**Right-angle KF25 vacuum valve, electrically switched**

Builders of vacuum equipment need to isolate a pump, gauge or vent line from a chamber under control of a machine's electronics. If current or air supply fails, the valve must shut by itself. It is mounted in any position, in tight cabinets, and handles clean dry air and nitrogen. A person beside it must see whether it is open. Seals must be replaceable with the housing left in the line. Nothing exposed to vacuum may shed vapour or particles.

The site supplies dry compressed air through M5 fittings, and 24 V DC through EN 175301-803 form C plugs.

| Property | Target or limit |
|---|---|
| Ports | two ISO 2861 KF25 flanges at 90°, faces 50 mm from the crossing of their axes |
| Conductance, open, molecular flow | at least 12 l/s |
| Leak rate | below 1 × 10⁻⁹ mbar l/s |
| Line pressure | 10⁻⁸ mbar to 5 bar absolute; must shut anywhere in this range |
| Held when shut | 5 bar absolute against vacuum from one port; 2 bar difference from the other, with the first at atmosphere or below |
| Opens against | 1 bar difference |
| Air supply | 4 to 8 bar gauge |
| Electrical power | at most 5 W |
| Shutting time after loss of current | at most 0.3 s |
| Life before service | 2 million cycles |
| Bake-out | 150 °C at the housing in the line |
| Bending load on a flange | 3 N m at the neck's root |
| Size, with plug, without hose and cable | 125 mm along the first port, 110 mm along the second, 75 mm across |
| Mass, without cable | at most 0.55 kg |
| Volume | 5,000 a year |
| Factory cost | at most €120 |

---

**What has to push, and how hard**

The valve must shut without power, so a spring shuts it and something else opens it. No sliding seal should face the vacuum at this leak rate. I therefore use a flat plate on a seat, moved through a metal bellows whose inside is open to the atmosphere.

The bore is 25 mm. A plate lifted by a quarter of that, 6.25 mm, frees an area equal to the port. I take 9 mm, which gives π × 25 × 9 = 707 mm² against the port's 491.

The hardest moment for the spring is shutting with 5 bar absolute in both ports. The bellows, 28 mm outside and 21 inside, acts at a mean diameter of about 24.5 mm, or 471 mm². Four bar across it pushes the plate away from the seat with 189 N. I allow about 9 N for the bellows' own stretch and 32 N for seal friction, both estimates. The spring must give more than 230 N when shut. I choose 271 N, which leaves about 40 N on the seal.

This also keeps the bellows small. At a mean diameter of 28 mm its thrust would be 246 N, and 271 N would no longer shut the valve. The bellows just clears the spring inside it, 21 mm against 19.8.

**Air or a magnet**

A solenoid pulling the plate directly would have to start 271 N across a 9 mm gap. On a 44 mm pole that takes 0.67 T, or about 4,800 ampere-turns. With 300 mm² of copper that is over 200 W, and the limit is 5. So air does the work, and a bought 2.5 W pilot valve switches it.

At full stroke in vacuum the piston works against 416 N of spring, about 24 N of bellows, 47 N of atmosphere inside the bellows and 32 N of friction: about 520 N. A 40 mm bore with an 8 mm stem gives 483 N at 4 bar and stalls. A 44 mm bore gives 1,470 mm² × 0.4 = 588 N, 13% in hand. It still fits a 48 mm square with 2 mm walls.

**Fitting it into 125 by 110 mm**

The spring could stand under the piston. The same spring is 37.2 mm long when open, which would add about 25 mm and bring the height to 137 mm. Inside the bellows it costs no height, and the valve is 111.7 mm tall.

The pilot could stick straight out, opposite the side port. With coil and nut it is 46 mm long, so the valve would measure 50 + 24 + 46 = 120 mm. Laid along the cylinder's face, it gives 92.5 mm. Bolting it there also replaces a hose with two short drillings, which helps the shutting time.

**The spring and its stop**

The spring has 2.9 mm wire, 19.8 mm outside diameter, 9.25 active coils and 63 mm free length. At about 16.1 N/mm it gives (63 − 46.2) × 16.1 = 271 N shut and 416 N open. Its corrected shear peaks near 920 MPa. I specify valve spring wire, ground ends and shot peening. At that wire's usual shear modulus of 79.5 GPa the rate comes out about 2% lower, so the maker must trim the coils to reach these forces. By my estimate it would not last without peening.

An aluminium sleeve between spring and plate meets the cylinder's stem guide after 9 mm. It stops the spring at 37.2 mm, clear of its solid length of 11.25 × 2.9 = 32.6 mm.

**The vacuum wall**

The body is 6063-T6 aluminium. It holds roughly 50 cm³ of metal, about 135 g. In stainless steel it would be near 400 g, which alone would take the valve past 0.55 kg. A casting risks pores at this leak rate. I saw the body from an extrusion whose rib becomes the side neck, then turn it about both port axes. That suits 5,000 a year and the cost aim better than milling a block.

The chamber is 44 mm across and the plate 33.8, so 623 mm² stays free round the plate. The side port widens from 25 to 33 mm across as it enters.

Plate, bellows and bonnet ring are 316L. A bellows welded from many thin discs would be shorter for its stroke, but each fold needs two welds. The cost aim decides for a hydroformed one with three 0.05 mm plies and 19 folds. Its free length is 33.8 mm. Fitted, it runs from 2.4 mm stretched to 6.6 mm compressed, which shares the stroke between both directions. A laser welds its rims to 0.3 mm lips on plate and bonnet ring.

Two FKM O-rings complete the wall. The plate's ring sits in a dovetail 1.95 mm deep, so its 2.5 mm cord is squeezed 22% when metal meets metal. The bonnet's 1.5 mm cord lies in a 1.15 mm step and is squeezed 23%. The bonnet ring stands 0.2 mm proud of the cylinder, so the four M4 screws clamp the body on the ring alone.

**The actuator**

The cylinder is sawn from square aluminium profile, bored and anodised. Piston bore and bush seat open at opposite ends, so the second chucking must run true to the first. Two PTFE-lined bushes guide the 303 stainless stem over 17.5 mm. With 0.04 mm of play there and 0.02 between piston and stem, the piston's rim strays about 0.08 mm at full stroke, and 0.15 at most with tolerances, in a gap of 0.25, so only its O-ring touches the bore.

At 8 bar the stem carries 1,176 N. Its smallest section, the 4.6 mm thread relief, sees 71 MPa from this pull alone; tightening adds to it. A drilling vents the bellows, so air leaking past the stem seal cannot build up there.

The cover is moulded in PA6-GF30. Its end face is set back 5 mm between four corner posts. The stem's tail comes out there when the valve opens and can be seen from the side, yet it ends 0.5 mm short of the posts, so a panel against them cannot keep the valve from opening. Pilot, coil, plug, bushes, clips, screws and O-rings are bought.

**Putting it together**

The bellows is welded to its ring and plate and leak tested, then the plate O-ring goes in. The stem O-ring and bushes go into the cylinder, and piston and stem follow from the cover end. Spring and sleeve are pressed down over the stem until a snap ring holds them. The bellows unit then screws onto the stem, its bonnet ring free to turn so that the bellows is not twisted. Bonnet O-ring, body, four screws, cover and pilot follow.

For service, the cover and four screws come off, and the actuator leaves with bellows and plate.

**Check against the brief**

The model does not yet have the changes called for below: it still has the narrower chamber, body and cylinder, and an actuator neither shielded from the bake-out's heat nor made to bear it.

- Ports: met, 50 mm and 90°.
- Conductance: missed. I estimate about 10 l/s, still to be tested. The open plate stands in the gas path. Before release the chamber must become wider, and body and cylinder with it, as plug and screws stand less than 3 mm away. A molecular flow calculation must show whether width alone can pass 12 l/s, within 0.55 kg and the room still free across the valve and along the second port, or whether the plate must also open further.
- Leak rate: to be tested.
- Clean vacuum side: only bare aluminium, 316L and FKM, without grease; vapour and particles are to be tested.
- Line pressure: the force to shut at 5 bar is there, but 40 N on the seal is thin, and a spring 10% weak leaves 14 N. Tightness there is to be tested.
- Held when shut: met on force. Two bar on the 28.5 mm seal circle lifts with 128 N and leaves about 135 N. Five bar from the side port presses the plate on.
- Opens against 1 bar: met. That adds 65 N, for about 360 N at the start against 588.
- Air supply: not yet shown. At 4 bar 13% is in hand, but a spring 10% strong leaves 5%, on estimated friction. Before release friction must be measured and the spring's tolerance narrowed. At 8 bar the stem sees 71 MPa, against about 190 MPa proof stress for 303; tightening and fatigue must still be added to that sum.
- Power: met, 2.5 W.
- Connections: met, an M5 air inlet and a 24 V coil with form C contacts.
- Any position: met; the moving parts weigh about 1 N, little against the 40 N left on the seal in the worst case.
- Shutting time: to be tested.
- Life: to be tested. Bellows and peened spring decide it.
- Bake-out: missed by my estimate, still to be tested. Body and vacuum seals are chosen for 150 °C, but the actuator must stay below 120 °C and the pilot below 80 °C. The bonnet ring's rim passes up to 1 W/K into the cylinder, which sheds only about 0.1 W/K, so the actuator would settle above 120 °C. It needs a heat barrier towards the body, or parts that bear 150 °C. The pilot comes off with two screws.
- Flange bending: met, 3.8 MPa in the 28 by 25 mm neck. Even several times that in the 3 mm wall round its root stays far below the 160 MPa or so that 6063-T6 bears.
- Size: met, 111.7 by 92.5 by 65 mm, open or shut.
- Mass: met, 0.46 kg.
- Visible position: met. The stem's tail stands 4.5 mm out of the cover's end face when open and hides 4.5 mm inside when shut. Were that face level with the ends of the posts, the tail would stay 0.5 mm behind it even when open, and show only to someone who can see the cover's end.
- Shuts on loss of air or current, and seals renewed in the line: met by the layout.
- Cost at 5,000 a year: not costed. Extruded body, formed bellows, turned parts and bought pilot serve it.

design.py (build123d, millimetres) builds the pieces and their assembly, and ends with product, the parts list, where each made piece names the folder of its shop programs. Its other words: bodies: what moves as one, the first standing still; joins: how the copies of a body hold; joints: a tree, each at 0 in the pose drawn; flexible: thin and springy; stops: copies that meet at the end of a range; springs: their two ends; cables: drawn only; order: each copy with the way it comes from, and how far; show: about six seconds of the product at work; part_of: the larger machine; yearly: how many are made in a year; spec: the ratings, loads, sizes and flows of such a product; harnesses: wires and cables with their ends, holds and runs, cut to length.

FILE: design.py
"""KF25 right-angle vacuum valve: bellows sealed, air opens, a spring shuts, with a solenoid pilot."""
import math

from build123d import *


def tan(degrees):
    return math.tan(math.radians(degrees))


# Outline of the three tiers
SIDE, CORNER_R, EDGE = 48, 5, 0.4
COVER_H, CYL_H, BODY_H = 13, 26.5, 47
HALF = SIDE / 2
BREAK = 0.3  # on turned edges
STROKE = 9
LEAD_L, LEAD_W = 1.5, 0.5  # lead-in for O-rings

# Flanges: ISO 2861 KF25
KF_D, KF_RIM, KF_TAPER, KF_RECESS_D, KF_RECESS_H, KF_REACH = 40, 3, 15, 26.2, 2.5, 50
NECK_D, PORT_D, ROOT_R, THROAT_R = 28, 25, 2, 1
KF_LEDGE_BREAK = 0.2  # where the recess's narrow floor meets the port
KF_BACK = KF_REACH - KF_RIM - (KF_D - NECK_D) / 2 * tan(KF_TAPER)

# Body, about the crossing of the port axes
MOUTH = -22
TOP = MOUTH + BODY_H
PAD, PAD_FLANK = HALF + 1, 20  # raised face under the side neck, and the slope of its flanks
SEAT = TOP - 3
MOUTH_D, MOUTH_L, CHAMBER_D, SEAT_LAND = 38, 3, 44, 0.5  # more than the port's area is free round the plate
CHAMBER_RAMP = (CHAMBER_D - MOUTH_D) / 2
FLARE_D, FLARE_FROM, FLARE_TO = 33, 22.5, 14  # the side port widens into the chamber
STEP_D, STEP_H = 42.2, 1.15  # this depth alone squeezes the bonnet O-ring 23%
BOLT_PITCH, BOLT_L, BOLT_TAP, BOLT_DRILL = 38, 30, 10, 12  # four M4

# Cylinder, from its open end
BORE_D, BORE_L = 44, 16.5  # 4 bar gives 588 N; spring, bellows, vacuum and seals take 520 at full stroke
RECESS_D, RECESS_H, POCKET_D, POCKET_H = 44.5, 2, 26.2, 7.5  # for bonnet ring and spring
GUIDE_D, GUIDE_TIP_D, GUIDE_TAPER_L, GUIDE_TOP, GUIDE_BORE = 13.6, 12.8, 4, 40, 8.2
BUSH_D, BUSH_L, BUSH_SEAT_L, BUSH_SINK = 10, 8, 18, 0.5  # H7 seat with a bush at each end, clear of the stop face
GLAND_D, GLAND_W, GLAND_Z = 10.6, 2, 19.2  # squeezes the stem O-ring 13%
BOLT_SINK_D, BOLT_SINK_H = 7.5, 4.5
AIR_D, AIR_X, AIR_Y, AIR_Z = 1.6, 17, 8, 20.5  # from the pilot into the floor
RISER_D, RISER_TOP = 2.5, AIR_Z + 1  # and from there to the room over the piston
VENT_D, VENT_L, VENT_Y = 2.5, 13.5, -6  # the bellows breathe here, behind the coil
PILOT_PITCH, PILOT_TAP, PILOT_DRILL = 12, 6, 7.5  # an M3 on each side of the air port
COVER_SCREWS, COVER_SCREW_L, COVER_TAP, COVER_DRILL = [(20.4, -13.4), (-20.4, 13.4)], 6, 5.5, 7  # x, y of two M2

# Cover
WALL, DRAFT, FOOT_R = 1.6, 1, 0.6
WELL_D, BOSS_D, WINDOW_D = 4.2, 6.3, 6  # screw wells; hole for the indicator and for breathing
POST_D, POST_H = 3, 5  # a post at each corner of the end face: the indicator stays 0.5 short of their ends

# Bellows unit
BELLOWS_OD, BELLOWS_ID, BELLOWS_FREE = 28, 21, 33.8  # at 5 bar absolute it pushes back on the spring with 189 N
BELLOWS_PLY, BELLOWS_PLIES, BELLOWS_FOLDS = 0.05, 3, 19
# Each end of the bellows is trimmed to a flat rim, flush with a thin lip of the same diameter. Chill rings close in the last fold and
# in the groove behind the lip, and a laser fuses the edges of plies and lip from outside, square to the axis
LIP_T, LIP_GROOVE_D, LIP_GROOVE_W = 0.3, BELLOWS_OD - 2, 1
LIP_H = LIP_GROOVE_W + LIP_T
BONNET_T = RECESS_H + 0.2  # proud of its recess, so that the four screws clamp the body on the ring alone
BONNET_BORE, BONNET_LEAD, SPIGOT_H, PLAY = BELLOWS_ID, 0.6, 2, 0.1  # the chamfer finds the recess
PLATE_D, PLATE_T, HUB_D, HUB_L = 33.8, 3.2, 10, 15.5
HUB_TAP, HUB_DRILL = 11.5, 13.1  # blind, on the air side
SPANNER_D, SPANNER_H, SPANNER_PITCH = 3, 2, 18  # two blind holes for a face pin spanner
DOVETAIL_W, DOVETAIL_H, DOVETAIL_ROOT_H = 2.3, 1.95, 0.5  # throat and depth: the plate O-ring is squeezed 22%
DOVETAIL_ANGLE, DOVETAIL_R = 60, 0.25  # flanks, and their rounded lips
NOTCH_W, NOTCH_L, NOTCH_H = 1.5, 7, 1.6  # through both lips and short of the floor: vents the groove, and takes a pick

# Stem, piston, sleeve and spring
STEM_D, STUD_D, STUD_PITCH, STUD_L, RELIEF_D, RELIEF_L = 8, 6, 1, 10, 4.6, 2
SHAFT_D, BUSH_BORE = STEM_D - 0.02, STEM_D + 0.02  # ground to f7; an ISO 3547 bush as it sits in its seat
COLLAR_AF, COLLAR_H, TAIL_D, TAIL_L = 11, 4, 5, 9  # the tail stands 4.5 out of the cover's face when open, and hides 4.5 inside when shut
CLIP_T, CLIP_GROOVE_D, CLIP_GROOVE_W = 0.8, 7.6, 0.9  # DIN 471 for a shaft of 8
SNAP_WIRE, SNAP_GAP, SNAP_GROOVE_D, SNAP_GROOVE_R, SNAP_EDGE = 0.8, 2, 7.2, 0.5, 2.2  # DIN 7993 A8
PISTON_D, PISTON_T, PISTON_BORE, PISTON_GAP = BORE_D - 0.5, 5.5, STEM_D, 1.5  # the bushes let its rim stray 0.15 at most
RIM_GROOVE_D, RIM_GROOVE_W = 39.6, 3.1  # squeezes the piston O-ring 12%
SLEEVE_D, SLEEVE_BORE, SLEEVE_FLANGE_D, SLEEVE_FLANGE_T = GUIDE_D, 8.1, 19.8, 1
SLEEVE_SOCKET_D, SLEEVE_SOCKET_L = HUB_D + PLAY, 13  # with the plate off, its cone rises 0.3 onto the snap ring and keeps the spring in
SPRING_OD, SPRING_WIRE, SPRING_COILS, SPRING_FREE = 19.8, 2.9, 9.25, 63  # 271 N shut, 416 N open
# The seal keeps 135 N with 2 bar lifting the plate, and gets 40 N when the valve shuts with 5 bar in the body

# O-rings, bore and cord
PLATE_RING, BONNET_RING, PISTON_RING, STEM_RING, PORT_RING = (26, 2.5), (38, 1.5), (39, 2.5), (8, 1.5), (3, 1)
SEAL_R = sum(PLATE_RING) / 2

# Pilot: CORE is where its core tube, which lies along y, leaves the coil
CORE = Vector(34.5, -23.5, 24.5)
COIL_W, COIL_L, COIL_UNDER, COIL_OVER, SOCKET_H = 16, 21, 8.5, 11.5, 3
TUBE_D, TUBE_L, TUBE_THREAD, TUBE_PITCH, TUBE_END = 7, COIL_L + 7, 6, 0.75, 3  # comes screwed and sealed into the pilot
NUT_D, NUT_L, NUT_KNURLS = 9.5, 4, 40
PILOT_L, PILOT_H, PILOT_SINK, PILOT_SCREW_L, PORT_SINK_D, PORT_SINK_H = 21, 22, 3, 20, 5.2, 0.75
INLET_D, INLET_L, INLET_Y, GALLERY_D = 5, 4.5, 35, 2  # M5 air inlet, in a flat 12 across for the fitting's seal
PLUNGER_D, PLUNGER_L, PLUNGER_NECK_D, PLUNGER_NECK_L, PLUNGER_LIFT, PLUNGER_SEAT = 5.2, 21, 3.6, 7, 0.8, 33
PLUNGER_POLE = PLUNGER_SEAT - PLUNGER_L - PLUNGER_LIFT

# Plug: EN 175301-803 form C, blades 8 apart
PLUG_W, PLUG_H, PLUG_SINK_D, PLUG_SINK_H, PLUG_SCREW_L = 15.5, 22.5, 7, 2, 25
GASKET_T, GASKET_FREE = 1, 1.2  # the plug screw squeezes it
BLADE_R, BLADE_T, BLADE_W, BLADE_H = 4, 0.5, 2.4, 7
OUTLET_D, OUTLET_L, OUTLET_Z, OUTLET_THREAD, OUTLET_DEPTH = 14.5, 11, 16.5, 11, 6
GRIP_D, GRIP_L, GRIP_GAP, GRIP_TURN, CABLE_D = 14, 4.5, 2, 20, 5.1

# Screws by thread: tap drill, clearance hole; ISO 4762 head and key
TAP_DRILL = {2: 1.6, 3: 2.5, 4: 3.3, 6: 5}
CLEARANCE = {2: 2.4, 2.5: 2.9, 3: 3.4, 4: 4.5}
CAP_HEAD = {2: (3.8, 1.5), 3: (5.5, 2.5), 4: (7, 3)}

# Heights in the shut valve
Z_BONNET = COVER_H + CYL_H - RECESS_H
Z_PORT = Z_BONNET + BONNET_T - MOUTH
Z_SEAT = Z_PORT + SEAT
Z_BELLOWS = Z_BONNET + BONNET_T + SPIGOT_H + LIP_H
Z_BUSHES = [COVER_H + GUIDE_TOP - depth for depth in (BUSH_SEAT_L, BUSH_SINK + BUSH_L)]
Z_SPRING = COVER_H + CYL_H - POCKET_H
Z_SLEEVE = COVER_H + GUIDE_TOP + STROKE
Z_PISTON = COVER_H + BORE_L - PISTON_GAP - PISTON_T
BELLOWS_L = Z_SEAT - PLATE_T - LIP_H - Z_BELLOWS
SLEEVE_L = Z_SEAT - PLATE_T - LIP_H - Z_SLEEVE
SPRING_L = Z_SLEEVE + SLEEVE_L - SLEEVE_FLANGE_T - Z_SPRING
SHAFT_L = Z_SEAT - HUB_L - Z_PISTON
BOLTS = [(x * BOLT_PITCH / 2, y * BOLT_PITCH / 2) for x, y in ((1, 1), (-1, 1), (-1, -1), (1, -1))]
PILOT_SCREWS = [(AIR_Y + side * PILOT_PITCH / 2, AIR_Z) for side in (-1, 1)]
SPANNER_HOLES = [(side * SPANNER_PITCH / 2, 0) for side in (-1, 1)]

# Turned contours as (radius, height), each from its free end
PORT_BORE = [(KF_RECESS_D / 2 + BREAK, KF_REACH), (KF_RECESS_D / 2, KF_REACH - BREAK), (KF_RECESS_D / 2, KF_REACH - KF_RECESS_H),
             (PORT_D / 2 + KF_LEDGE_BREAK, KF_REACH - KF_RECESS_H), (PORT_D / 2, KF_REACH - KF_RECESS_H - KF_LEDGE_BREAK)]
FLARE = [(PORT_D / 2, FLARE_FROM), (FLARE_D / 2, FLARE_FROM - (FLARE_D - PORT_D) / 2), (FLARE_D / 2, FLARE_TO)]
MOUTH_BORE = [(STEP_D / 2, MOUTH), (STEP_D / 2, MOUTH + STEP_H), (MOUTH_D / 2, MOUTH + STEP_H)]
CHAMBER = [(MOUTH_D / 2, MOUTH + MOUTH_L), (CHAMBER_D / 2, MOUTH + MOUTH_L + CHAMBER_RAMP),
           (CHAMBER_D / 2, SEAT - SEAT_LAND), (MOUTH_D / 2, SEAT - SEAT_LAND), (MOUTH_D / 2, SEAT)]
SEAT_EDGE = [(PORT_D / 2 + BREAK, SEAT), (PORT_D / 2, SEAT + BREAK)]
AIR_BORE = [(BORE_D / 2 + LEAD_W, 0), (BORE_D / 2, LEAD_L), (BORE_D / 2, BORE_L)]
GUIDE_MOUTH = [(GUIDE_BORE / 2 + BREAK, BORE_L), (GUIDE_BORE / 2, BORE_L + 2 * BREAK)]
GUIDE = [(GUIDE_TIP_D / 2, GUIDE_TOP), (GUIDE_D / 2, GUIDE_TOP - GUIDE_TAPER_L)]
BUSH_SEAT = [(BUSH_D / 2 + BREAK, GUIDE_TOP), (BUSH_D / 2, GUIDE_TOP - 3 * BREAK), (BUSH_D / 2, GUIDE_TOP - BUSH_SEAT_L)]
PLATE_BACK = [(HUB_D / 2 - BREAK, -HUB_L), (HUB_D / 2, BREAK - HUB_L), (HUB_D / 2, -PLATE_T - LIP_H), (BELLOWS_OD / 2, -PLATE_T - LIP_H),
              (BELLOWS_OD / 2, -PLATE_T), (PLATE_D / 2 - BREAK, -PLATE_T), (PLATE_D / 2, BREAK - PLATE_T), (PLATE_D / 2, 0)]
BONNET = [(BELLOWS_OD / 2, BONNET_T + SPIGOT_H + LIP_H), (BELLOWS_OD / 2, BONNET_T + SPIGOT_H), ((MOUTH_D - PLAY) / 2 - BREAK, BONNET_T + SPIGOT_H),
          ((MOUTH_D - PLAY) / 2, BONNET_T + SPIGOT_H - BREAK), ((MOUTH_D - PLAY) / 2, BONNET_T),
          ((RECESS_D - PLAY) / 2, BONNET_T), ((RECESS_D - PLAY) / 2, 0)]
STUD = [(RELIEF_D / 2, SHAFT_L + STUD_L), (STUD_D / 2, SHAFT_L + STUD_L - (STUD_D - RELIEF_D) / 2), (STUD_D / 2, SHAFT_L)]
SHAFT = [(SHAFT_D / 2 - BREAK, SHAFT_L), (SHAFT_D / 2, SHAFT_L - 3 * BREAK), (SHAFT_D / 2, 0)]
TAIL = [(TAIL_D / 2 - LEAD_W, -COLLAR_H - TAIL_L), (TAIL_D / 2, LEAD_L - COLLAR_H - TAIL_L), (TAIL_D / 2, -COLLAR_H)]
SLEEVE = [(GUIDE_TIP_D / 2, 0), (SLEEVE_D / 2, GUIDE_TAPER_L), (SLEEVE_D / 2, SLEEVE_L - SLEEVE_FLANGE_T),
          (SLEEVE_FLANGE_D / 2, SLEEVE_L - SLEEVE_FLANGE_T), (SLEEVE_FLANGE_D / 2, SLEEVE_L)]
SLEEVE_SOCKET = [(SLEEVE_SOCKET_D / 2 + EDGE, SLEEVE_L), (SLEEVE_SOCKET_D / 2, SLEEVE_L - EDGE), (SLEEVE_SOCKET_D / 2, SLEEVE_L - SLEEVE_SOCKET_L),
                 (SLEEVE_BORE / 2, SLEEVE_L - SLEEVE_SOCKET_L - (SLEEVE_SOCKET_D - SLEEVE_BORE) / 2)]
FLANK_TIP = DOVETAIL_W / 2 + DOVETAIL_R - DOVETAIL_R / tan(DOVETAIL_ANGLE / 2)
FLANK_ROOT = FLANK_TIP + (DOVETAIL_H - DOVETAIL_ROOT_H) / tan(DOVETAIL_ANGLE)
FLANK = [(FLANK_TIP, 0), (FLANK_ROOT, DOVETAIL_ROOT_H - DOVETAIL_H), (FLANK_ROOT, -DOVETAIL_H)]
DOVETAIL = [(SEAL_R - r, z) for r, z in FLANK] + [(SEAL_R + r, z) for r, z in FLANK[::-1]]

UP = (Align.CENTER, Align.CENTER, Align.MIN)
DOWN = (Align.CENTER, Align.CENTER, Align.MAX)


def turned(contour):
    """The solid between a contour and the z axis."""
    with BuildPart() as solid:
        with BuildSketch(Plane.XZ):
            with BuildLine():
                Polyline((0, contour[0][1]), *contour, (0, contour[-1][1]), close=True)
            make_face()
        revolve(axis=Axis.Z)
    return solid.part


def tube(outer, inner, length):
    with BuildPart() as solid:
        Cylinder(outer / 2, length, align=UP)
        Hole(inner / 2)
    return solid.part


def drilled(d, depth, thread=None, thread_depth=None):
    """The room of a blind hole down from z = 0, with the drill's 140 degree point."""
    with BuildPart() as hole:
        add(turned([(d / 2, 0), (d / 2, -depth)]))
        with Locations((0, 0, -depth)):
            Cone(0, d / 2, d / 2 * tan(20), align=DOWN)
        if thread:
            Cylinder(thread / 2, thread_depth, align=DOWN)
    return hole.part


def tapped(thread, thread_depth, depth):
    return drilled(TAP_DRILL[thread], depth, thread, thread_depth)


def pad_flank(x):
    """Half the pad's width at x from the axis: its flank is tangent to the body's corner."""
    slope = math.radians(PAD_FLANK)
    return HALF - CORNER_R + CORNER_R / math.sin(slope) - (x - HALF + CORNER_R) / math.tan(slope)


def neck(root):
    """A neck along z, from the body's face at root to its KF25 flange."""
    with BuildPart() as solid:
        with BuildSketch(Plane.XZ) as section:
            Polygon((0, root - 1), (NECK_D / 2 + ROOT_R + 0.5, root - 1), (NECK_D / 2 + ROOT_R + 0.5, root), (NECK_D / 2, root),
                    (NECK_D / 2, KF_BACK), (KF_D / 2, KF_REACH - KF_RIM), (KF_D / 2, KF_REACH), (0, KF_REACH), align=None)
            fillet(section.vertices().sort_by_distance((NECK_D / 2, root))[0], ROOT_R)
            fillet(section.vertices().sort_by_distance((NECK_D / 2, KF_BACK))[0], THROAT_R)
            fillet(section.vertices().sort_by_distance((KF_D / 2, KF_REACH - KF_RIM))[0], BREAK)
            chamfer(section.vertices().sort_by_distance((KF_D / 2, KF_REACH))[0], BREAK)
        revolve(axis=Axis.Z)
    return solid.part


def make_body():
    with BuildPart() as bevels:  # one 45 degree bevel runs round each end and out through the pad
        with BuildSketch(Plane.XY.offset(MOUTH)):
            RectangleRounded(SIDE + 4, SIDE + 4, CORNER_R + 2)
        extrude(amount=BODY_H)
        chamfer(bevels.edges().filter_by(Plane.XY), 2 + EDGE)
    with BuildPart() as body:
        with BuildSketch(Plane.XY.offset(MOUTH)) as outline:
            shoulder = HALF - CORNER_R + CORNER_R * tan(45 - PAD_FLANK / 2)
            Polygon((HALF, -HALF), (HALF, HALF), (-shoulder, HALF), (-PAD, pad_flank(PAD)), (-PAD, -pad_flank(PAD)), (-shoulder, -HALF), align=None)
            fillet(outline.vertices().filter_by(lambda v: v.X > -HALF), CORNER_R)
        extrude(amount=BODY_H)
        add(bevels.part, mode=Mode.INTERSECT)
        for way, root, inside in (((0, 0, 0), TOP, [(PORT_D / 2, 0)]), ((0, -90, 0), PAD, FLARE)):
            add(neck(root), rotation=way)
            add(turned(PORT_BORE + inside), rotation=way, mode=Mode.SUBTRACT)
        add(turned(MOUTH_BORE + CHAMBER + SEAT_EDGE), mode=Mode.SUBTRACT)  # its floor is the seat
        with Locations([Pos(x, y, MOUTH) * Rot(180, 0, 0) for x, y in BOLTS]):
            add(tapped(4, BOLT_TAP, BOLT_DRILL), mode=Mode.SUBTRACT)
    return body.part


def make_cylinder():
    with BuildPart() as cylinder:
        with BuildSketch():
            RectangleRounded(SIDE, SIDE, CORNER_R)
        extrude(amount=CYL_H)
        chamfer(cylinder.edges().filter_by(Plane.XY), EDGE)
        with Locations((0, 0, CYL_H)):
            CounterBoreHole(POCKET_D / 2, RECESS_D / 2, RECESS_H, POCKET_H)
        add(turned(GUIDE + [(GUIDE_D / 2, CYL_H - POCKET_H)]))
        add(turned(AIR_BORE + GUIDE_MOUTH), mode=Mode.SUBTRACT)
        add(turned(BUSH_SEAT), mode=Mode.SUBTRACT)
        Hole(GUIDE_BORE / 2)
        with Locations((0, 0, GLAND_Z)):
            Cylinder(GLAND_D / 2, GLAND_W, mode=Mode.SUBTRACT)
        with Locations([Pos(x, y) * Rot(180, 0, 0) for x, y in BOLTS]):
            CounterBoreHole(CLEARANCE[4] / 2, BOLT_SINK_D / 2, BOLT_SINK_H)
        with Locations([Pos(x, y) * Rot(180, 0, 0) for x, y in COVER_SCREWS]):
            add(tapped(2, COVER_TAP, COVER_DRILL), mode=Mode.SUBTRACT)
        with Locations(Plane.YZ.offset(HALF)):
            with Locations(PILOT_SCREWS):
                add(tapped(3, PILOT_TAP, PILOT_DRILL), mode=Mode.SUBTRACT)
            with Locations((AIR_Y, AIR_Z)):
                add(drilled(AIR_D, HALF - AIR_X), mode=Mode.SUBTRACT)
            with Locations((VENT_Y, AIR_Z)):
                add(drilled(VENT_D, VENT_L), mode=Mode.SUBTRACT)
        with Locations(Pos(AIR_X, AIR_Y) * Rot(180, 0, 0)):
            add(drilled(RISER_D, RISER_TOP), mode=Mode.SUBTRACT)
    return cylinder.part


def cover_outside():
    with BuildPart() as outside:
        with BuildSketch(Plane.XY.offset(COVER_H)):
            RectangleRounded(SIDE, SIDE, CORNER_R)
        extrude(amount=POST_H - COVER_H, taper=DRAFT)
        fillet(outside.edges().group_by(Axis.Z)[0], FOOT_R)
        with Locations(BOLTS):  # rooted in the end wall
            Cone(POST_D / 2, POST_D / 2 + (POST_H + WALL / 2) * tan(DRAFT), POST_H + WALL / 2, align=UP)
        with Locations(COVER_SCREWS):
            Cone(WELL_D / 2 + (COVER_H - WALL) * tan(DRAFT), WELL_D / 2, COVER_H - WALL, align=UP, mode=Mode.SUBTRACT)
    return outside.part


def make_cover():
    with BuildPart() as hollow:
        with BuildSketch(Plane.XY.offset(COVER_H)):
            RectangleRounded(SIDE - 2 * WALL, SIDE - 2 * WALL, CORNER_R - WALL)
        extrude(amount=POST_H + WALL - COVER_H, taper=DRAFT)
        with Locations(COVER_SCREWS):
            Cone(BOSS_D / 2 + COVER_H * tan(DRAFT), BOSS_D / 2, COVER_H, align=UP, mode=Mode.SUBTRACT)
        fillet(hollow.edges().filter_by(lambda edge: edge.center().Z < COVER_H - WALL), WALL / 4)
    with BuildPart() as cover:
        add(cover_outside())
        add(hollow.part, mode=Mode.SUBTRACT)
        Hole(WINDOW_D / 2)
        with Locations(COVER_SCREWS):
            Hole(CLEARANCE[2] / 2)
    return cover.part


def make_plate():
    with BuildPart() as plate:
        add(turned(PLATE_BACK))
        chamfer(plate.edges().group_by(Axis.Z)[-1], BREAK)
        with Locations((0, 0, -PLATE_T - LIP_GROOVE_W)):
            add(tube(PLATE_D, LIP_GROOVE_D, LIP_GROOVE_W), mode=Mode.SUBTRACT)
        with BuildSketch(Plane.XZ):
            Polygon(*DOVETAIL, align=None)
        revolve(axis=Axis.Z, mode=Mode.SUBTRACT)
        fillet(plate.edges().group_by(Axis.Z)[-1].sort_by(SortBy.LENGTH)[:2], DOVETAIL_R)
        with BuildSketch(), Locations((0, SEAL_R)):
            SlotOverall(NOTCH_L, NOTCH_W, rotation=90)
        extrude(amount=-NOTCH_H, mode=Mode.SUBTRACT)
        with Locations(SPANNER_HOLES):
            add(drilled(SPANNER_D, SPANNER_H), mode=Mode.SUBTRACT)
        with Locations(Pos(0, 0, -HUB_L) * Rot(180, 0, 0)):
            add(tapped(STUD_D, HUB_TAP, HUB_DRILL), mode=Mode.SUBTRACT)
    return plate.part


def make_bonnet_ring():
    with BuildPart() as ring:
        add(turned(BONNET))
        chamfer(ring.edges().group_by(Axis.Z)[0], BONNET_LEAD)
        with Locations((0, 0, BONNET_T + SPIGOT_H)):
            add(tube(MOUTH_D, LIP_GROOVE_D, LIP_GROOVE_W), mode=Mode.SUBTRACT)
        Hole(BONNET_BORE / 2)
    return ring.part


def make_bellows():
    return tube(BELLOWS_OD, BELLOWS_ID, BELLOWS_L)  # the room that its folds take, from rim to rim


def make_spring():
    return tube(SPRING_OD, SPRING_OD - 2 * SPRING_WIRE, SPRING_L)


def make_stem():
    with BuildPart() as stem:
        with BuildSketch():  # the collar takes the piston's thrust, and a socket when the stem is screwed in
            RegularPolygon(COLLAR_AF / 2, 6, major_radius=False)
        extrude(amount=-COLLAR_H)
        add(turned(STUD + SHAFT))
        add(turned(TAIL))
        with Locations((0, 0, SHAFT_L)):
            add(tube(STEM_D, RELIEF_D, RELIEF_L), mode=Mode.SUBTRACT)
        with Locations((0, 0, PISTON_T), (0, 0, 0)):  # for the circlip, and as the grinding wheel's run-out
            add(tube(STEM_D, CLIP_GROOVE_D, CLIP_GROOVE_W), mode=Mode.SUBTRACT)
        with Locations((0, 0, SHAFT_L - SNAP_EDGE)):
            Torus(SNAP_GROOVE_D / 2 + SNAP_GROOVE_R, SNAP_GROOVE_R, mode=Mode.SUBTRACT)
    return stem.part


def make_piston():
    with BuildPart() as piston:
        add(tube(PISTON_D, PISTON_BORE, PISTON_T))
        chamfer(piston.edges().filter_by(GeomType.CIRCLE), BREAK)
        with BuildSketch(Plane.XY.offset(PISTON_T / 2)):
            Circle(BORE_D / 2)
            Circle(RIM_GROOVE_D / 2, mode=Mode.SUBTRACT)
        extrude(amount=RIM_GROOVE_W / 2, both=True, mode=Mode.SUBTRACT)
        with Locations((0, 0, PISTON_T / 2)):
            Cylinder(GLAND_D / 2, GLAND_W, mode=Mode.SUBTRACT)
    return piston.part


def make_stop_sleeve():
    with BuildPart() as sleeve:
        add(turned(SLEEVE))
        Hole(SLEEVE_BORE / 2)
        add(turned(SLEEVE_SOCKET), mode=Mode.SUBTRACT)
    return sleeve.part


def make_o_ring(bore, cord):
    with BuildPart() as ring:
        Torus((bore + cord) / 2, cord / 2)
    return ring.part


def make_cap_screw(d, length):
    head, key = CAP_HEAD[d]
    with BuildPart() as screw:
        Cylinder(head / 2, d, align=UP)
        Cylinder(d / 2, length, align=DOWN)
        ends = screw.edges().filter_by(GeomType.CIRCLE).sort_by(Axis.Z)
        chamfer([ends[0], ends[-1]], d / 10)
        with BuildSketch(Plane.XY.offset(d)):
            RegularPolygon(key / 2, 6, major_radius=False)
        extrude(amount=-0.55 * d, mode=Mode.SUBTRACT)
    return screw.part


def make_plug_screw(d=2.5, head_d=5, head_h=2.1):
    with BuildPart() as screw:
        Cylinder(head_d / 2, head_h, align=UP)
        fillet(screw.edges().sort_by(Axis.Z)[-1], head_h / 2)
        Cylinder(d / 2, PLUG_SCREW_L, align=DOWN)
        with BuildSketch(Plane.XZ, Plane.YZ):  # cross recess
            Polygon((-1.5, head_h), (-0.4, 0.7), (0.4, 0.7), (1.5, head_h), align=None)
        extrude(amount=0.3, both=True, mode=Mode.SUBTRACT)
        with Locations((0, 0, head_h)):  # one arm runs out as a slot
            Box(0.6, head_d, head_h / 3, align=DOWN, mode=Mode.SUBTRACT)
    return screw.part


def make_circlip(width=1.2, lug=3.2, lug_w=2.4, gap=1.8):
    r = CLIP_GROOVE_D / 2
    with BuildPart() as clip:
        with BuildSketch():
            with Locations((0, width / 4)):
                Circle(r + width)
            Rectangle(gap + 2 * lug_w, r + lug, align=(Align.CENTER, Align.MAX))
            Circle(r + lug, mode=Mode.INTERSECT)
            Circle(r, mode=Mode.SUBTRACT)
            Rectangle(gap, r + lug, align=(Align.CENTER, Align.MAX), mode=Mode.SUBTRACT)
            with Locations((0, -r - lug / 2)), GridLocations(gap + lug_w, 0, 2, 1):
                Circle(width / 2, mode=Mode.SUBTRACT)
        extrude(amount=CLIP_T)
    return clip.part


def make_snap_ring():
    with BuildPart() as ring:
        Torus(STEM_D / 2, SNAP_WIRE / 2, major_angle=360 - 2 * math.degrees(math.asin(SNAP_GAP / STEM_D)))
    return ring.part


def plunger_room():
    """The plunger shuts the supply seat at rest, and the exhaust seat in the pole when the coil pulls it."""
    with BuildPart() as room:
        with BuildSketch(Plane.XZ.offset(-PLUNGER_SEAT)):
            Circle((PLUNGER_D + PLAY) / 2)
        extrude(amount=PLUNGER_L + PLUNGER_LIFT)
    return room.part


def make_core_tube():
    with BuildPart() as core:
        with Locations(Plane.XZ):
            Cylinder(TUBE_D / 2, TUBE_L, align=DOWN)
            Cylinder(TUBE_THREAD / 2, TUBE_END, align=UP)
        with Locations(Plane.XZ.offset(TUBE_END)):  # exhaust
            CounterBoreHole(AIR_D / 2, TUBE_THREAD / 4, TUBE_END)
        add(plunger_room(), mode=Mode.SUBTRACT)
    return core.part


def make_pilot_valve():
    foot, air_y = HALF - CORE.X, AIR_Y - CORE.Y
    with BuildPart() as pilot:
        with Locations((foot, COIL_L, -COIL_UNDER)):
            Box(COIL_W / 2 - foot, PILOT_L, PILOT_H, align=Align.MIN)
        fillet(pilot.edges().filter_by(Axis.X), 1)
        with Locations(Plane.XZ):
            Hole(TUBE_D / 2, TUBE_L)
        add(plunger_room(), mode=Mode.SUBTRACT)
        with Locations(Plane.XZ):  # supply seat
            Hole(AIR_D / 2, INLET_Y)
        with Locations(Plane.YZ.offset(COIL_W / 2)):
            with Locations([(y - CORE.Y, COVER_H + z - CORE.Z) for y, z in PILOT_SCREWS]):
                CounterBoreHole(CLEARANCE[3] / 2, 3, PILOT_SINK)
            with Locations((INLET_Y, 0)):  # supply
                CounterBoreHole(GALLERY_D / 2, INLET_D / 2, INLET_L, (COIL_W + GALLERY_D) / 2)
        with Locations(Plane.YZ.offset(foot)), Locations((air_y, COVER_H + AIR_Z - CORE.Z)):  # to the cylinder
            Cylinder(PORT_SINK_D / 2, PORT_SINK_H, align=UP, mode=Mode.SUBTRACT)
            Cylinder(AIR_D / 2, -foot, align=UP, mode=Mode.SUBTRACT)
        with Locations((0, air_y, 0)):
            Cylinder(GALLERY_D / 2, COVER_H + AIR_Z - CORE.Z + GALLERY_D / 2, align=UP, mode=Mode.SUBTRACT)
    return pilot.part


def make_pilot_plunger():
    with BuildPart() as plunger:
        Cylinder(PLUNGER_D / 2, PLUNGER_L - PLUNGER_NECK_L, align=UP)
        with PolarLocations(PLUNGER_D / 2, 2, 90):  # flutes pass the exhaust
            Hole(0.7)
        Cylinder(PLUNGER_NECK_D / 2, PLUNGER_L, align=UP)
    return plunger.part


def make_pilot_spring(outer=4.8, wire=0.45):
    return tube(outer, outer - 2 * wire, PLUNGER_NECK_L + PLUNGER_LIFT)


def blades():
    """Contacts 1 and 2 face each other, and earth stands across them."""
    with BuildPart() as contacts:
        with PolarLocations(BLADE_R, 3, angular_range=270):
            Box(BLADE_T, BLADE_W, BLADE_H, align=UP)
    return contacts.part


def make_coil():
    with BuildPart() as coil:
        with Locations((-COIL_W / 2, 0, -COIL_UNDER)):
            Box(COIL_W, COIL_L, COIL_UNDER + COIL_OVER, align=Align.MIN)
        fillet(coil.edges(), 0.6)
        with BuildSketch(Plane.XY.offset(COIL_OVER - 1)), Locations((0, PLUG_W / 2)):
            RectangleRounded(PLUG_W - BREAK, PLUG_W - BREAK, 0.8)
        extrude(amount=SOCKET_H + 1)
        with Locations(Plane.XZ):
            Hole((TUBE_D + PLAY) / 2)
        with Locations((0, PLUG_W / 2, COIL_OVER + SOCKET_H)):
            Hole(2.5 / 2, 2 * SOCKET_H)
            add(blades())
    return coil.part


def make_coil_nut():
    with BuildPart() as nut:
        add(tube(NUT_D, TUBE_THREAD, NUT_L))
        chamfer(nut.edges().filter_by(GeomType.CIRCLE), BREAK)
        with BuildSketch(), PolarLocations(NUT_D / 2, NUT_KNURLS):
            Rectangle(0.35, 0.35, rotation=45)
        extrude(amount=NUT_L, mode=Mode.SUBTRACT)
    return nut.part


def make_plug_gasket():
    with BuildPart() as gasket:
        with BuildSketch(Plane.XY.offset(GASKET_T / 2)):
            RectangleRounded(PLUG_W - 1, PLUG_W - 1, 0.8)
        extrude(amount=GASKET_FREE / 2, both=True)
        Hole(CLEARANCE[2.5] / 2)
        with Locations((0, 0, -GASKET_T)):
            add(blades(), mode=Mode.SUBTRACT)
    return gasket.part


def make_plug():
    face, end = PLUG_W / 2, PLUG_W / 2 + OUTLET_L
    with BuildPart() as plug:
        with BuildSketch():
            RectangleRounded(PLUG_W, PLUG_W, 0.8)
        extrude(amount=PLUG_H)
        fillet(plug.edges().group_by(Axis.Z)[-1], EDGE)
        with Locations(Pos(0, 0, OUTLET_Z) * Rot(90, 0, 0)):  # the outlet's crown runs out into the top
            add(turned([(PLUG_H - OUTLET_Z - EDGE, face - 3), (OUTLET_D / 2, face + EDGE), (OUTLET_D / 2, end - EDGE), (OUTLET_D / 2 - EDGE, end)]))
            with Locations((0, 0, end)):
                CounterBoreHole(CABLE_D / 2, OUTLET_THREAD / 2, OUTLET_DEPTH + 1, OUTLET_L)
        with Locations((0, 0, PLUG_H)):
            CounterBoreHole(CLEARANCE[2.5] / 2, PLUG_SINK_D / 2, PLUG_SINK_H)
        with Locations((0, 0, -GASKET_T)):
            add(blades(), mode=Mode.SUBTRACT)
    return plug.part


def make_gland_nut(flute_r=12, flute_depth=1.2):
    with BuildPart() as nut:
        with Locations((0, 0, GRIP_GAP)):
            Cylinder(GRIP_D / 2, GRIP_L, align=UP)
        chamfer(nut.edges().filter_by(GeomType.CIRCLE), EDGE)
        with PolarLocations(GRIP_D / 2 + flute_r - flute_depth, 6):
            Hole(flute_r)
        with Locations((0, 0, GRIP_GAP)):
            Cylinder(OUTLET_THREAD / 2, GRIP_GAP + OUTLET_DEPTH, align=DOWN)
        with Locations((0, 0, GRIP_GAP + GRIP_L)):
            CounterBoreHole(CABLE_D / 2, CABLE_D / 2 + 1.5, GRIP_L / 2)
    return nut.part

AT_SOCKET = Pos(CORE + (0, PLUG_W / 2, COIL_OVER + SOCKET_H))
AT_OUTLET = AT_SOCKET * Pos(0, -PLUG_W / 2 - OUTLET_L, GASKET_T + OUTLET_Z) * Rot(90, 0, 0)

if __name__ == "__main__":
    stem_ring, bush = make_o_ring(*STEM_RING), tube(BUSH_D, BUSH_BORE, BUSH_L)
    bolt, cover_screw, pilot_screw = make_cap_screw(4, BOLT_L), make_cap_screw(2, COVER_SCREW_L), make_cap_screw(3, PILOT_SCREW_L)
    assembly = Compound(children=[
        Pos(0, 0, Z_PORT) * make_body(),  # Body-1
        Pos(0, 0, COVER_H) * make_cylinder(),  # Cylinder-1
        Pos(0, 0, 0) * make_cover(),  # Cover-1
        Pos(0, 0, Z_SEAT) * make_plate(),  # Plate-1
        Pos(0, 0, Z_BELLOWS) * make_bellows(),  # Bellows-1
        Pos(0, 0, Z_BONNET) * make_bonnet_ring(),  # Bonnet ring-1
        Pos(0, 0, Z_PISTON) * make_stem(),  # Stem-1
        Pos(0, 0, Z_PISTON) * make_piston(),  # Piston-1
        Pos(0, 0, Z_SLEEVE) * make_stop_sleeve(),  # Stop sleeve-1
        Pos(0, 0, Z_SPRING) * make_spring(),  # Spring-1
        *[Pos(0, 0, z) * bush for z in Z_BUSHES],  # Guide bush
        Pos(0, 0, Z_PISTON + SHAFT_L - SNAP_EDGE) * make_snap_ring(),  # Snap ring-1
        Pos(0, 0, Z_PISTON + PISTON_T) * make_circlip(),  # Circlip-1
        Pos(0, 0, Z_SEAT - DOVETAIL_H / 2) * make_o_ring(*PLATE_RING),  # Plate O-ring-1
        Pos(0, 0, Z_PORT + MOUTH + STEP_H / 2) * make_o_ring(*BONNET_RING),  # Bonnet O-ring-1
        Pos(0, 0, Z_PISTON + PISTON_T / 2) * make_o_ring(*PISTON_RING),  # Piston O-ring-1
        Pos(0, 0, COVER_H + GLAND_Z) * stem_ring,  # Stem O-ring-1
        Pos(0, 0, Z_PISTON + PISTON_T / 2) * stem_ring,  # Stem O-ring-2
        *[Pos(x, y, COVER_H + BOLT_SINK_H) * Rot(180, 0, 0) * bolt for x, y in BOLTS],  # Actuator screw
        *[Pos(x, y, COVER_H - WALL) * Rot(180, 0, 0) * cover_screw for x, y in COVER_SCREWS],  # Cover screw
        Pos(HALF + PORT_SINK_H / 2, AIR_Y, COVER_H + AIR_Z) * Rot(0, 90, 0) * make_o_ring(*PORT_RING),  # Port O-ring-1
        Pos(CORE) * make_pilot_valve(),  # Pilot valve-1
        Pos(CORE) * make_core_tube(),  # Core tube-1
        Pos(CORE + (0, PLUNGER_SEAT, 0)) * Rot(90, 0, 0) * make_pilot_plunger(),  # Pilot plunger-1
        Pos(CORE + (0, PLUNGER_POLE, 0)) * Rot(-90, 0, 0) * make_pilot_spring(),  # Pilot spring-1
        *[Pos(CORE.X + COIL_W / 2 - PILOT_SINK, y, COVER_H + z) * Rot(0, 90, 0) * pilot_screw for y, z in PILOT_SCREWS],  # Pilot screw
        Pos(CORE) * make_coil(),  # Coil-1
        Pos(CORE) * Rot(90, 0, 0) * make_coil_nut(),  # Coil nut-1
        AT_SOCKET * make_plug_gasket(),  # Plug gasket-1
        AT_SOCKET * Pos(0, 0, GASKET_T) * make_plug(),  # Plug-1
        AT_SOCKET * Pos(0, 0, GASKET_T + PLUG_H - PLUG_SINK_H) * make_plug_screw(),  # Plug screw-1
        AT_OUTLET * Rot(0, 0, GRIP_TURN) * make_gland_nut(),  # Gland nut-1
    ])


def thread(male, d, pitch, start, end):
    return {"male": male, "d": d, "pitch": pitch, "from": start, "to": end}


def fkm(size):
    return {"bought": "ORING {}x{}".format(*size), "material": "rubber FKM", "finish": "black rubber"}


def put(copies, way, travel):
    return {"put": copies, "from": way, "travel": travel}


PILOT = "3/2 solenoid pilot valve without coil, shut at rest, flange mount, M5 inlet, 10 bar"
ABOVE, BELOW, RIGHT, FRONT = [0, 0, 1], [0, 0, -1], [1, 0, 0], [0, -1, 0]
AXIAL_PORT, SIDE_PORT = [0, 0, Z_PORT + KF_REACH - 4], [4 - KF_REACH, 0, Z_PORT]

product = {
    "name": "KF25 angle vacuum valve with solenoid pilot",
    "yearly": 5000,
    "pieces": {
        "Body": {"folder": "body", "material": "aluminium 6063-T6", "finish": "aluminium"},
        "Cylinder": {"folder": "cylinder", "material": "aluminium 6063-T6", "finish": "black anodised"},
        "Cover": {"folder": "cover", "material": "PA6-GF30", "finish": "black plastic"},
        "Plate": {"folder": "plate", "material": "stainless steel 316L", "finish": "stainless steel",
                  "threads": [thread(False, STUD_D, STUD_PITCH, [0, 0, -HUB_L], [0, 0, HUB_TAP - HUB_L])]},
        "Bellows": {"folder": "bellows", "material": "stainless steel 316L", "finish": "stainless steel"},
        "Bonnet ring": {"folder": "bonnet_ring", "material": "stainless steel 316L", "finish": "stainless steel"},
        "Stem": {"folder": "stem", "material": "stainless steel 303", "finish": "stainless steel",
                 "threads": [thread(True, STUD_D, STUD_PITCH, [0, 0, SHAFT_L + STUD_L], [0, 0, SHAFT_L + RELIEF_L])]},
        "Piston": {"folder": "piston", "material": "aluminium 6061-T6", "finish": "aluminium"},
        "Stop sleeve": {"folder": "stop_sleeve", "material": "aluminium 6061-T6", "finish": "aluminium"},
        "Spring": {"folder": "spring", "material": "spring steel", "finish": "spring steel"},
        "Guide bush": {"bought": "wrapped composite bush 8 x 10 x 8", "material": "mild steel strip with sintered bronze and PTFE lining",
                       "finish": "tin-plated steel", "grams": 1.7},
        "Circlip": {"bought": "shaft circlip DIN 471 8 x 0.8, groove 7.6 x 0.9", "material": "spring steel",
                    "finish": "blackened spring steel", "grams": 0.2, "flexible": True},
        "Snap ring": {"bought": "round wire snap ring DIN 7993 A8, on a shaft 8, wire 0.8", "material": "spring steel",
                      "finish": "steel, oiled", "grams": 0.09, "flexible": True},
        "Plate O-ring": fkm(PLATE_RING),
        "Bonnet O-ring": fkm(BONNET_RING),
        "Piston O-ring": fkm(PISTON_RING),
        "Stem O-ring": fkm(STEM_RING),
        "Port O-ring": fkm(PORT_RING),
        "Actuator screw": {"bought": f"ISO4762 M4x{BOLT_L}", "material": "stainless steel 304", "finish": "stainless steel"},
        "Cover screw": {"bought": f"ISO4762 M2x{COVER_SCREW_L}", "material": "stainless steel 304", "finish": "stainless steel"},
        "Pilot screw": {"bought": f"ISO4762 M3x{PILOT_SCREW_L}", "material": "stainless steel 304", "finish": "stainless steel"},
        "Plug screw": {"bought": f"ISO7045 M2.5x{PLUG_SCREW_L}", "finish": "zinc steel"},
        "Pilot valve": {"bought": PILOT, "material": "PBT-GF30", "finish": "black plastic", "grams": 11,
                        "threads": [thread(False, INLET_D, 0.8, [COIL_W / 2, INLET_Y, 0], [COIL_W / 2 - INLET_L, INLET_Y, 0]),
                                    thread(False, TUBE_D, 0.5, [0, COIL_L, 0], [0, TUBE_L, 0])]},
        "Core tube": {"bought": PILOT, "material": "stainless steel 304", "finish": "stainless steel", "grams": 5,
                      "threads": [thread(True, TUBE_THREAD, TUBE_PITCH, [0, -TUBE_END, 0], [0, 0, 0]),
                                  thread(True, TUBE_D, 0.5, [0, TUBE_L, 0], [0, COIL_L, 0])]},
        "Pilot plunger": {"bought": PILOT, "material": "stainless steel 430", "finish": "stainless steel", "grams": 2.3},
        "Pilot spring": {"bought": PILOT, "material": "stainless spring steel 301", "finish": "stainless steel", "grams": 0.1},
        "Coil": {"bought": "solenoid coil 24 V DC 2.5 W, form C contacts", "material": "copper in PA6-GF30", "finish": "black plastic", "grams": 30,
                 "threads": [thread(False, 2.5, 0.45, [0, PLUG_W / 2, COIL_OVER + SOCKET_H], [0, PLUG_W / 2, COIL_OVER - SOCKET_H])]},
        "Coil nut": {"bought": "knurled coil nut M6x0.75", "material": "brass C360", "finish": "nickel", "grams": 1.3,
                     "threads": [thread(False, TUBE_THREAD, TUBE_PITCH, [0, 0, 0], [0, 0, NUT_L])]},
        "Plug gasket": {"bought": "flat gasket for EN 175301-803 form C", "material": "rubber NBR", "finish": "black rubber", "grams": 0.3},
        "Plug": {"bought": "cable plug EN 175301-803 form C, 2 poles and earth", "material": "PA6-GF30", "finish": "black plastic", "grams": 9,
                 "threads": [thread(False, OUTLET_THREAD, 1, [0, -PLUG_W / 2 - OUTLET_L, OUTLET_Z], [0, OUTLET_DEPTH + 1 - PLUG_W / 2 - OUTLET_L, OUTLET_Z])]},
        "Gland nut": {"bought": "gland nut with seal for a form C plug, cable 4 to 6", "material": "PA6", "finish": "black plastic", "grams": 1,
                      "threads": [thread(True, OUTLET_THREAD, 1, [0, 0, -OUTLET_DEPTH], [0, 0, GRIP_GAP])]},
    },
    "bodies": {"frame": ["Body-1"],
               "poppet": ["Plate-1", "Plate O-ring-1", "Stem-1", "Stop sleeve-1", "Piston-1", "Piston O-ring-1", "Stem O-ring-2", "Circlip-1", "Snap ring-1"],
               "plunger": ["Pilot plunger-1"]},
    "joins": [["Bellows-1", "Bonnet ring-1", "weld"],  # a laser edge weld; its moving rim is welded to the plate's lip likewise
              *[[f"Guide bush-{n}", "Cylinder-1", "press"] for n in (1, 2)],  # sold oversize and slit; drawn whole at the fitted size
              ["Stem-1", "Plate-1", "glue"]],  # threadlocker on the M6 stud, on the air side
    "joints": [{"name": "lift", "type": "slide", "on": "frame", "moves": "poppet", "at": [0, 0, COVER_H + GUIDE_TOP - BUSH_SEAT_L / 2],
                "axis": BELOW, "range": [0, STROKE]},
               {"name": "pilot", "type": "slide", "on": "frame", "moves": "plunger", "at": list(CORE + (0, COIL_L, 0)),
                "axis": FRONT, "range": [0, PLUNGER_LIFT]}],
    "stops": [{"joint": "lift", "at": 0, "between": ["Plate-1", "Body-1"]},
              {"joint": "lift", "at": STROKE, "between": ["Stop sleeve-1", "Cylinder-1"]},
              {"joint": "pilot", "at": 0, "between": ["Pilot plunger-1", "Pilot valve-1"]},
              {"joint": "pilot", "at": PLUNGER_LIFT, "between": ["Pilot plunger-1", "Core tube-1"]}],
    "springs": [{"copy": "Spring-1", "from": ["frame", [0, 0, Z_SPRING]], "to": ["poppet", [0, 0, Z_SPRING + SPRING_L]]},
                {"copy": "Bellows-1", "from": ["frame", [0, 0, Z_BELLOWS]], "to": ["poppet", [0, 0, Z_BELLOWS + BELLOWS_L]]},
                {"copy": "Pilot spring-1", "from": ["frame", list(CORE + (0, PLUNGER_POLE, 0))],
                 "to": ["plunger", list(CORE + (0, PLUNGER_POLE + PLUNGER_LIFT + PLUNGER_NECK_L, 0))]}],
    "harnesses": [{
        "name": "Coil lead",  # gripped by the gland nut's seal, and wired to the plug's terminals before the plug goes on
        "ends": {"plug": {"on": "Coil-1", "drawn": "Plug-1", "by": "screw", "at": list(AT_OUTLET.position + (0, OUTLET_DEPTH + 1, 0)),
                          "out": FRONT, "fitted_in_place": True},
                 "supply": {"by": "open", "at": [50, -86, 32], "out": [-0.7, 0.7, 0.15]}},
        "runs": [{"via": ["plug", 240, [34.5, -55, 56], [34.5, -72, 55], [41, -87, 53], [56, -93, 51], [71, -87, 49], [77, -72, 47], [72, -56, 45],
                          [58, -36, 42], [43, -30, 41], [28, -36, 40], [22, -51, 39], [28, -66, 37], "supply"], "dressed": True}],
        "cables": [{"kind": "3x0.5 black PVC cable", "d": CABLE_D, "from": "plug", "to": "supply",
                    "cores": [["+24V", "1", "1", "brown", 0.1], ["0V", "2", "2", "blue", 0.1], ["PE", "3", "3", "green-yellow", 0]]}]}],
    "order": [  # O-rings and clips are stretched or folded into their grooves, not slid there
        {"group": "bellows unit", "steps": [
            {"put": ["Bonnet ring-1"]}, put(["Bellows-1"], ABOVE, 10), put(["Plate-1"], ABOVE, 20), put(["Plate O-ring-1"], ABOVE, 10)]},
        {"group": "piston unit", "steps": [
            {"put": ["Piston-1"]}, put(["Piston O-ring-1", "Stem O-ring-2"], ABOVE, 10), put(["Stem-1"], BELOW, 60), put(["Circlip-1"], ABOVE, 55)]},
        {"put": ["Cylinder-1"]},
        put(["Stem O-ring-1"], BELOW, 35),
        put(["Guide bush-1"], ABOVE, 25),
        put(["Guide bush-2"], ABOVE, 15),  # a stepped mandrel sets its depth
        put(["@piston unit"], BELOW, 70),  # PFPE grease on bore, stem and both sliding O-rings
        put(["Spring-1"], ABOVE, 50),
        put(["Stop sleeve-1"], ABOVE, 25),
        put(["Snap ring-1"], ABOVE, 20),  # pushed home with a thin tube, while a press holds the sleeve down
        put(["@bellows unit"], ABOVE, 50),  # screwed on as a whole, its ring free to turn: pin spanner in the plate, socket on the stem's collar
        put(["Bonnet O-ring-1"], ABOVE, 50),
        put(["Body-1"], ABOVE, 50),
        put([f"Actuator screw-{n}" for n in (1, 2, 3, 4)], BELOW, 40),
        put(["Cover-1"], BELOW, 15),
        put(["Cover screw-1", "Cover screw-2"], BELOW, 25),
        put(["Port O-ring-1"], RIGHT, 10),
        put(["Pilot valve-1", "Core tube-1", "Pilot plunger-1", "Pilot spring-1"], RIGHT, 10),
        put(["Pilot screw-1", "Pilot screw-2"], RIGHT, 30),
        put(["Coil-1"], FRONT, 35),
        put(["Coil nut-1"], FRONT, 10),
        put(["Plug gasket-1"], ABOVE, 15),
        put(["Plug-1"], ABOVE, 15),
        put(["Gland nut-1"], FRONT, 15),
        put(["Plug screw-1"], ABOVE, 35)],
    "show": [{"move": {"pilot": PLUNGER_LIFT}, "seconds": 0.4}, {"move": {"lift": STROKE}, "seconds": 1.4},
             {"move": {"pilot": 0}, "seconds": 0.4}, {"move": {"lift": 0}, "seconds": 0.8}] * 2,
    "part_of": "vacuum line",
    "spec": {
        "mates": [["Body-1", "KF25 flange", [0, 0, Z_PORT + KF_REACH], ABOVE], ["Body-1", "KF25 flange", [-KF_REACH, 0, Z_PORT], [-1, 0, 0]],
                  ["Pilot valve-1", "M5"]],
        "vacuum": ["Body-1", "Plate-1", "Bellows-1", "Bonnet ring-1", "Plate O-ring-1", "Bonnet O-ring-1"],
        "mbar": 1e-8, "bar": 5,  # absolute; across the shut plate 5 bar from the side port, 2 bar from the axial port, and 1 bar when it opens
        "range_c": [0, 80], "meets": ["dry air", "N2"], "volts": 24, "watts": 2.5,
        "bake_c": 150,  # the body only: the actuator bears 120 and the pilot 80
        "grams": 460,  # 400, and 60 for the pilot
        "work": [{"drive": "lift", "by": "fluid", "out": "lift", "travel": STROKE, "newtons": 65, "rated": 588}],  # 4 bar air against 1 bar
        "loads": [{"in": "Cylinder-1", "bar": 8}, {"in": "Body-1", "bar": 5},
                  {"on": "Body-1", "newtons": 70, "way": BELOW, "at": [0, 0, Z_PORT + KF_REACH]},
                  {"on": "Body-1", "newtons": 120, "way": RIGHT, "at": [0, 0, Z_PORT + KF_REACH]}],  # 3 N m at the neck's root
        "flows": [{"of": "nitrogen", "bar": 5, "in": SIDE_PORT, "out": AXIAL_PORT, "open": {"lift": STROKE}, "shut": {"lift": 0}},
                  {"of": "nitrogen", "bar": 2, "in": AXIAL_PORT, "out": SIDE_PORT, "open": {"lift": STROKE}, "shut": {"lift": 0}},
                  {"of": "air", "bar": 8, "in": list(CORE + (COIL_W / 2 - 2, INLET_Y, 0)), "out": [BORE_D / 4, 0, COVER_H + BORE_L - PISTON_GAP / 2],
                   "open": {"pilot": PLUNGER_LIFT}, "shut": {"pilot": 0}}]},
}
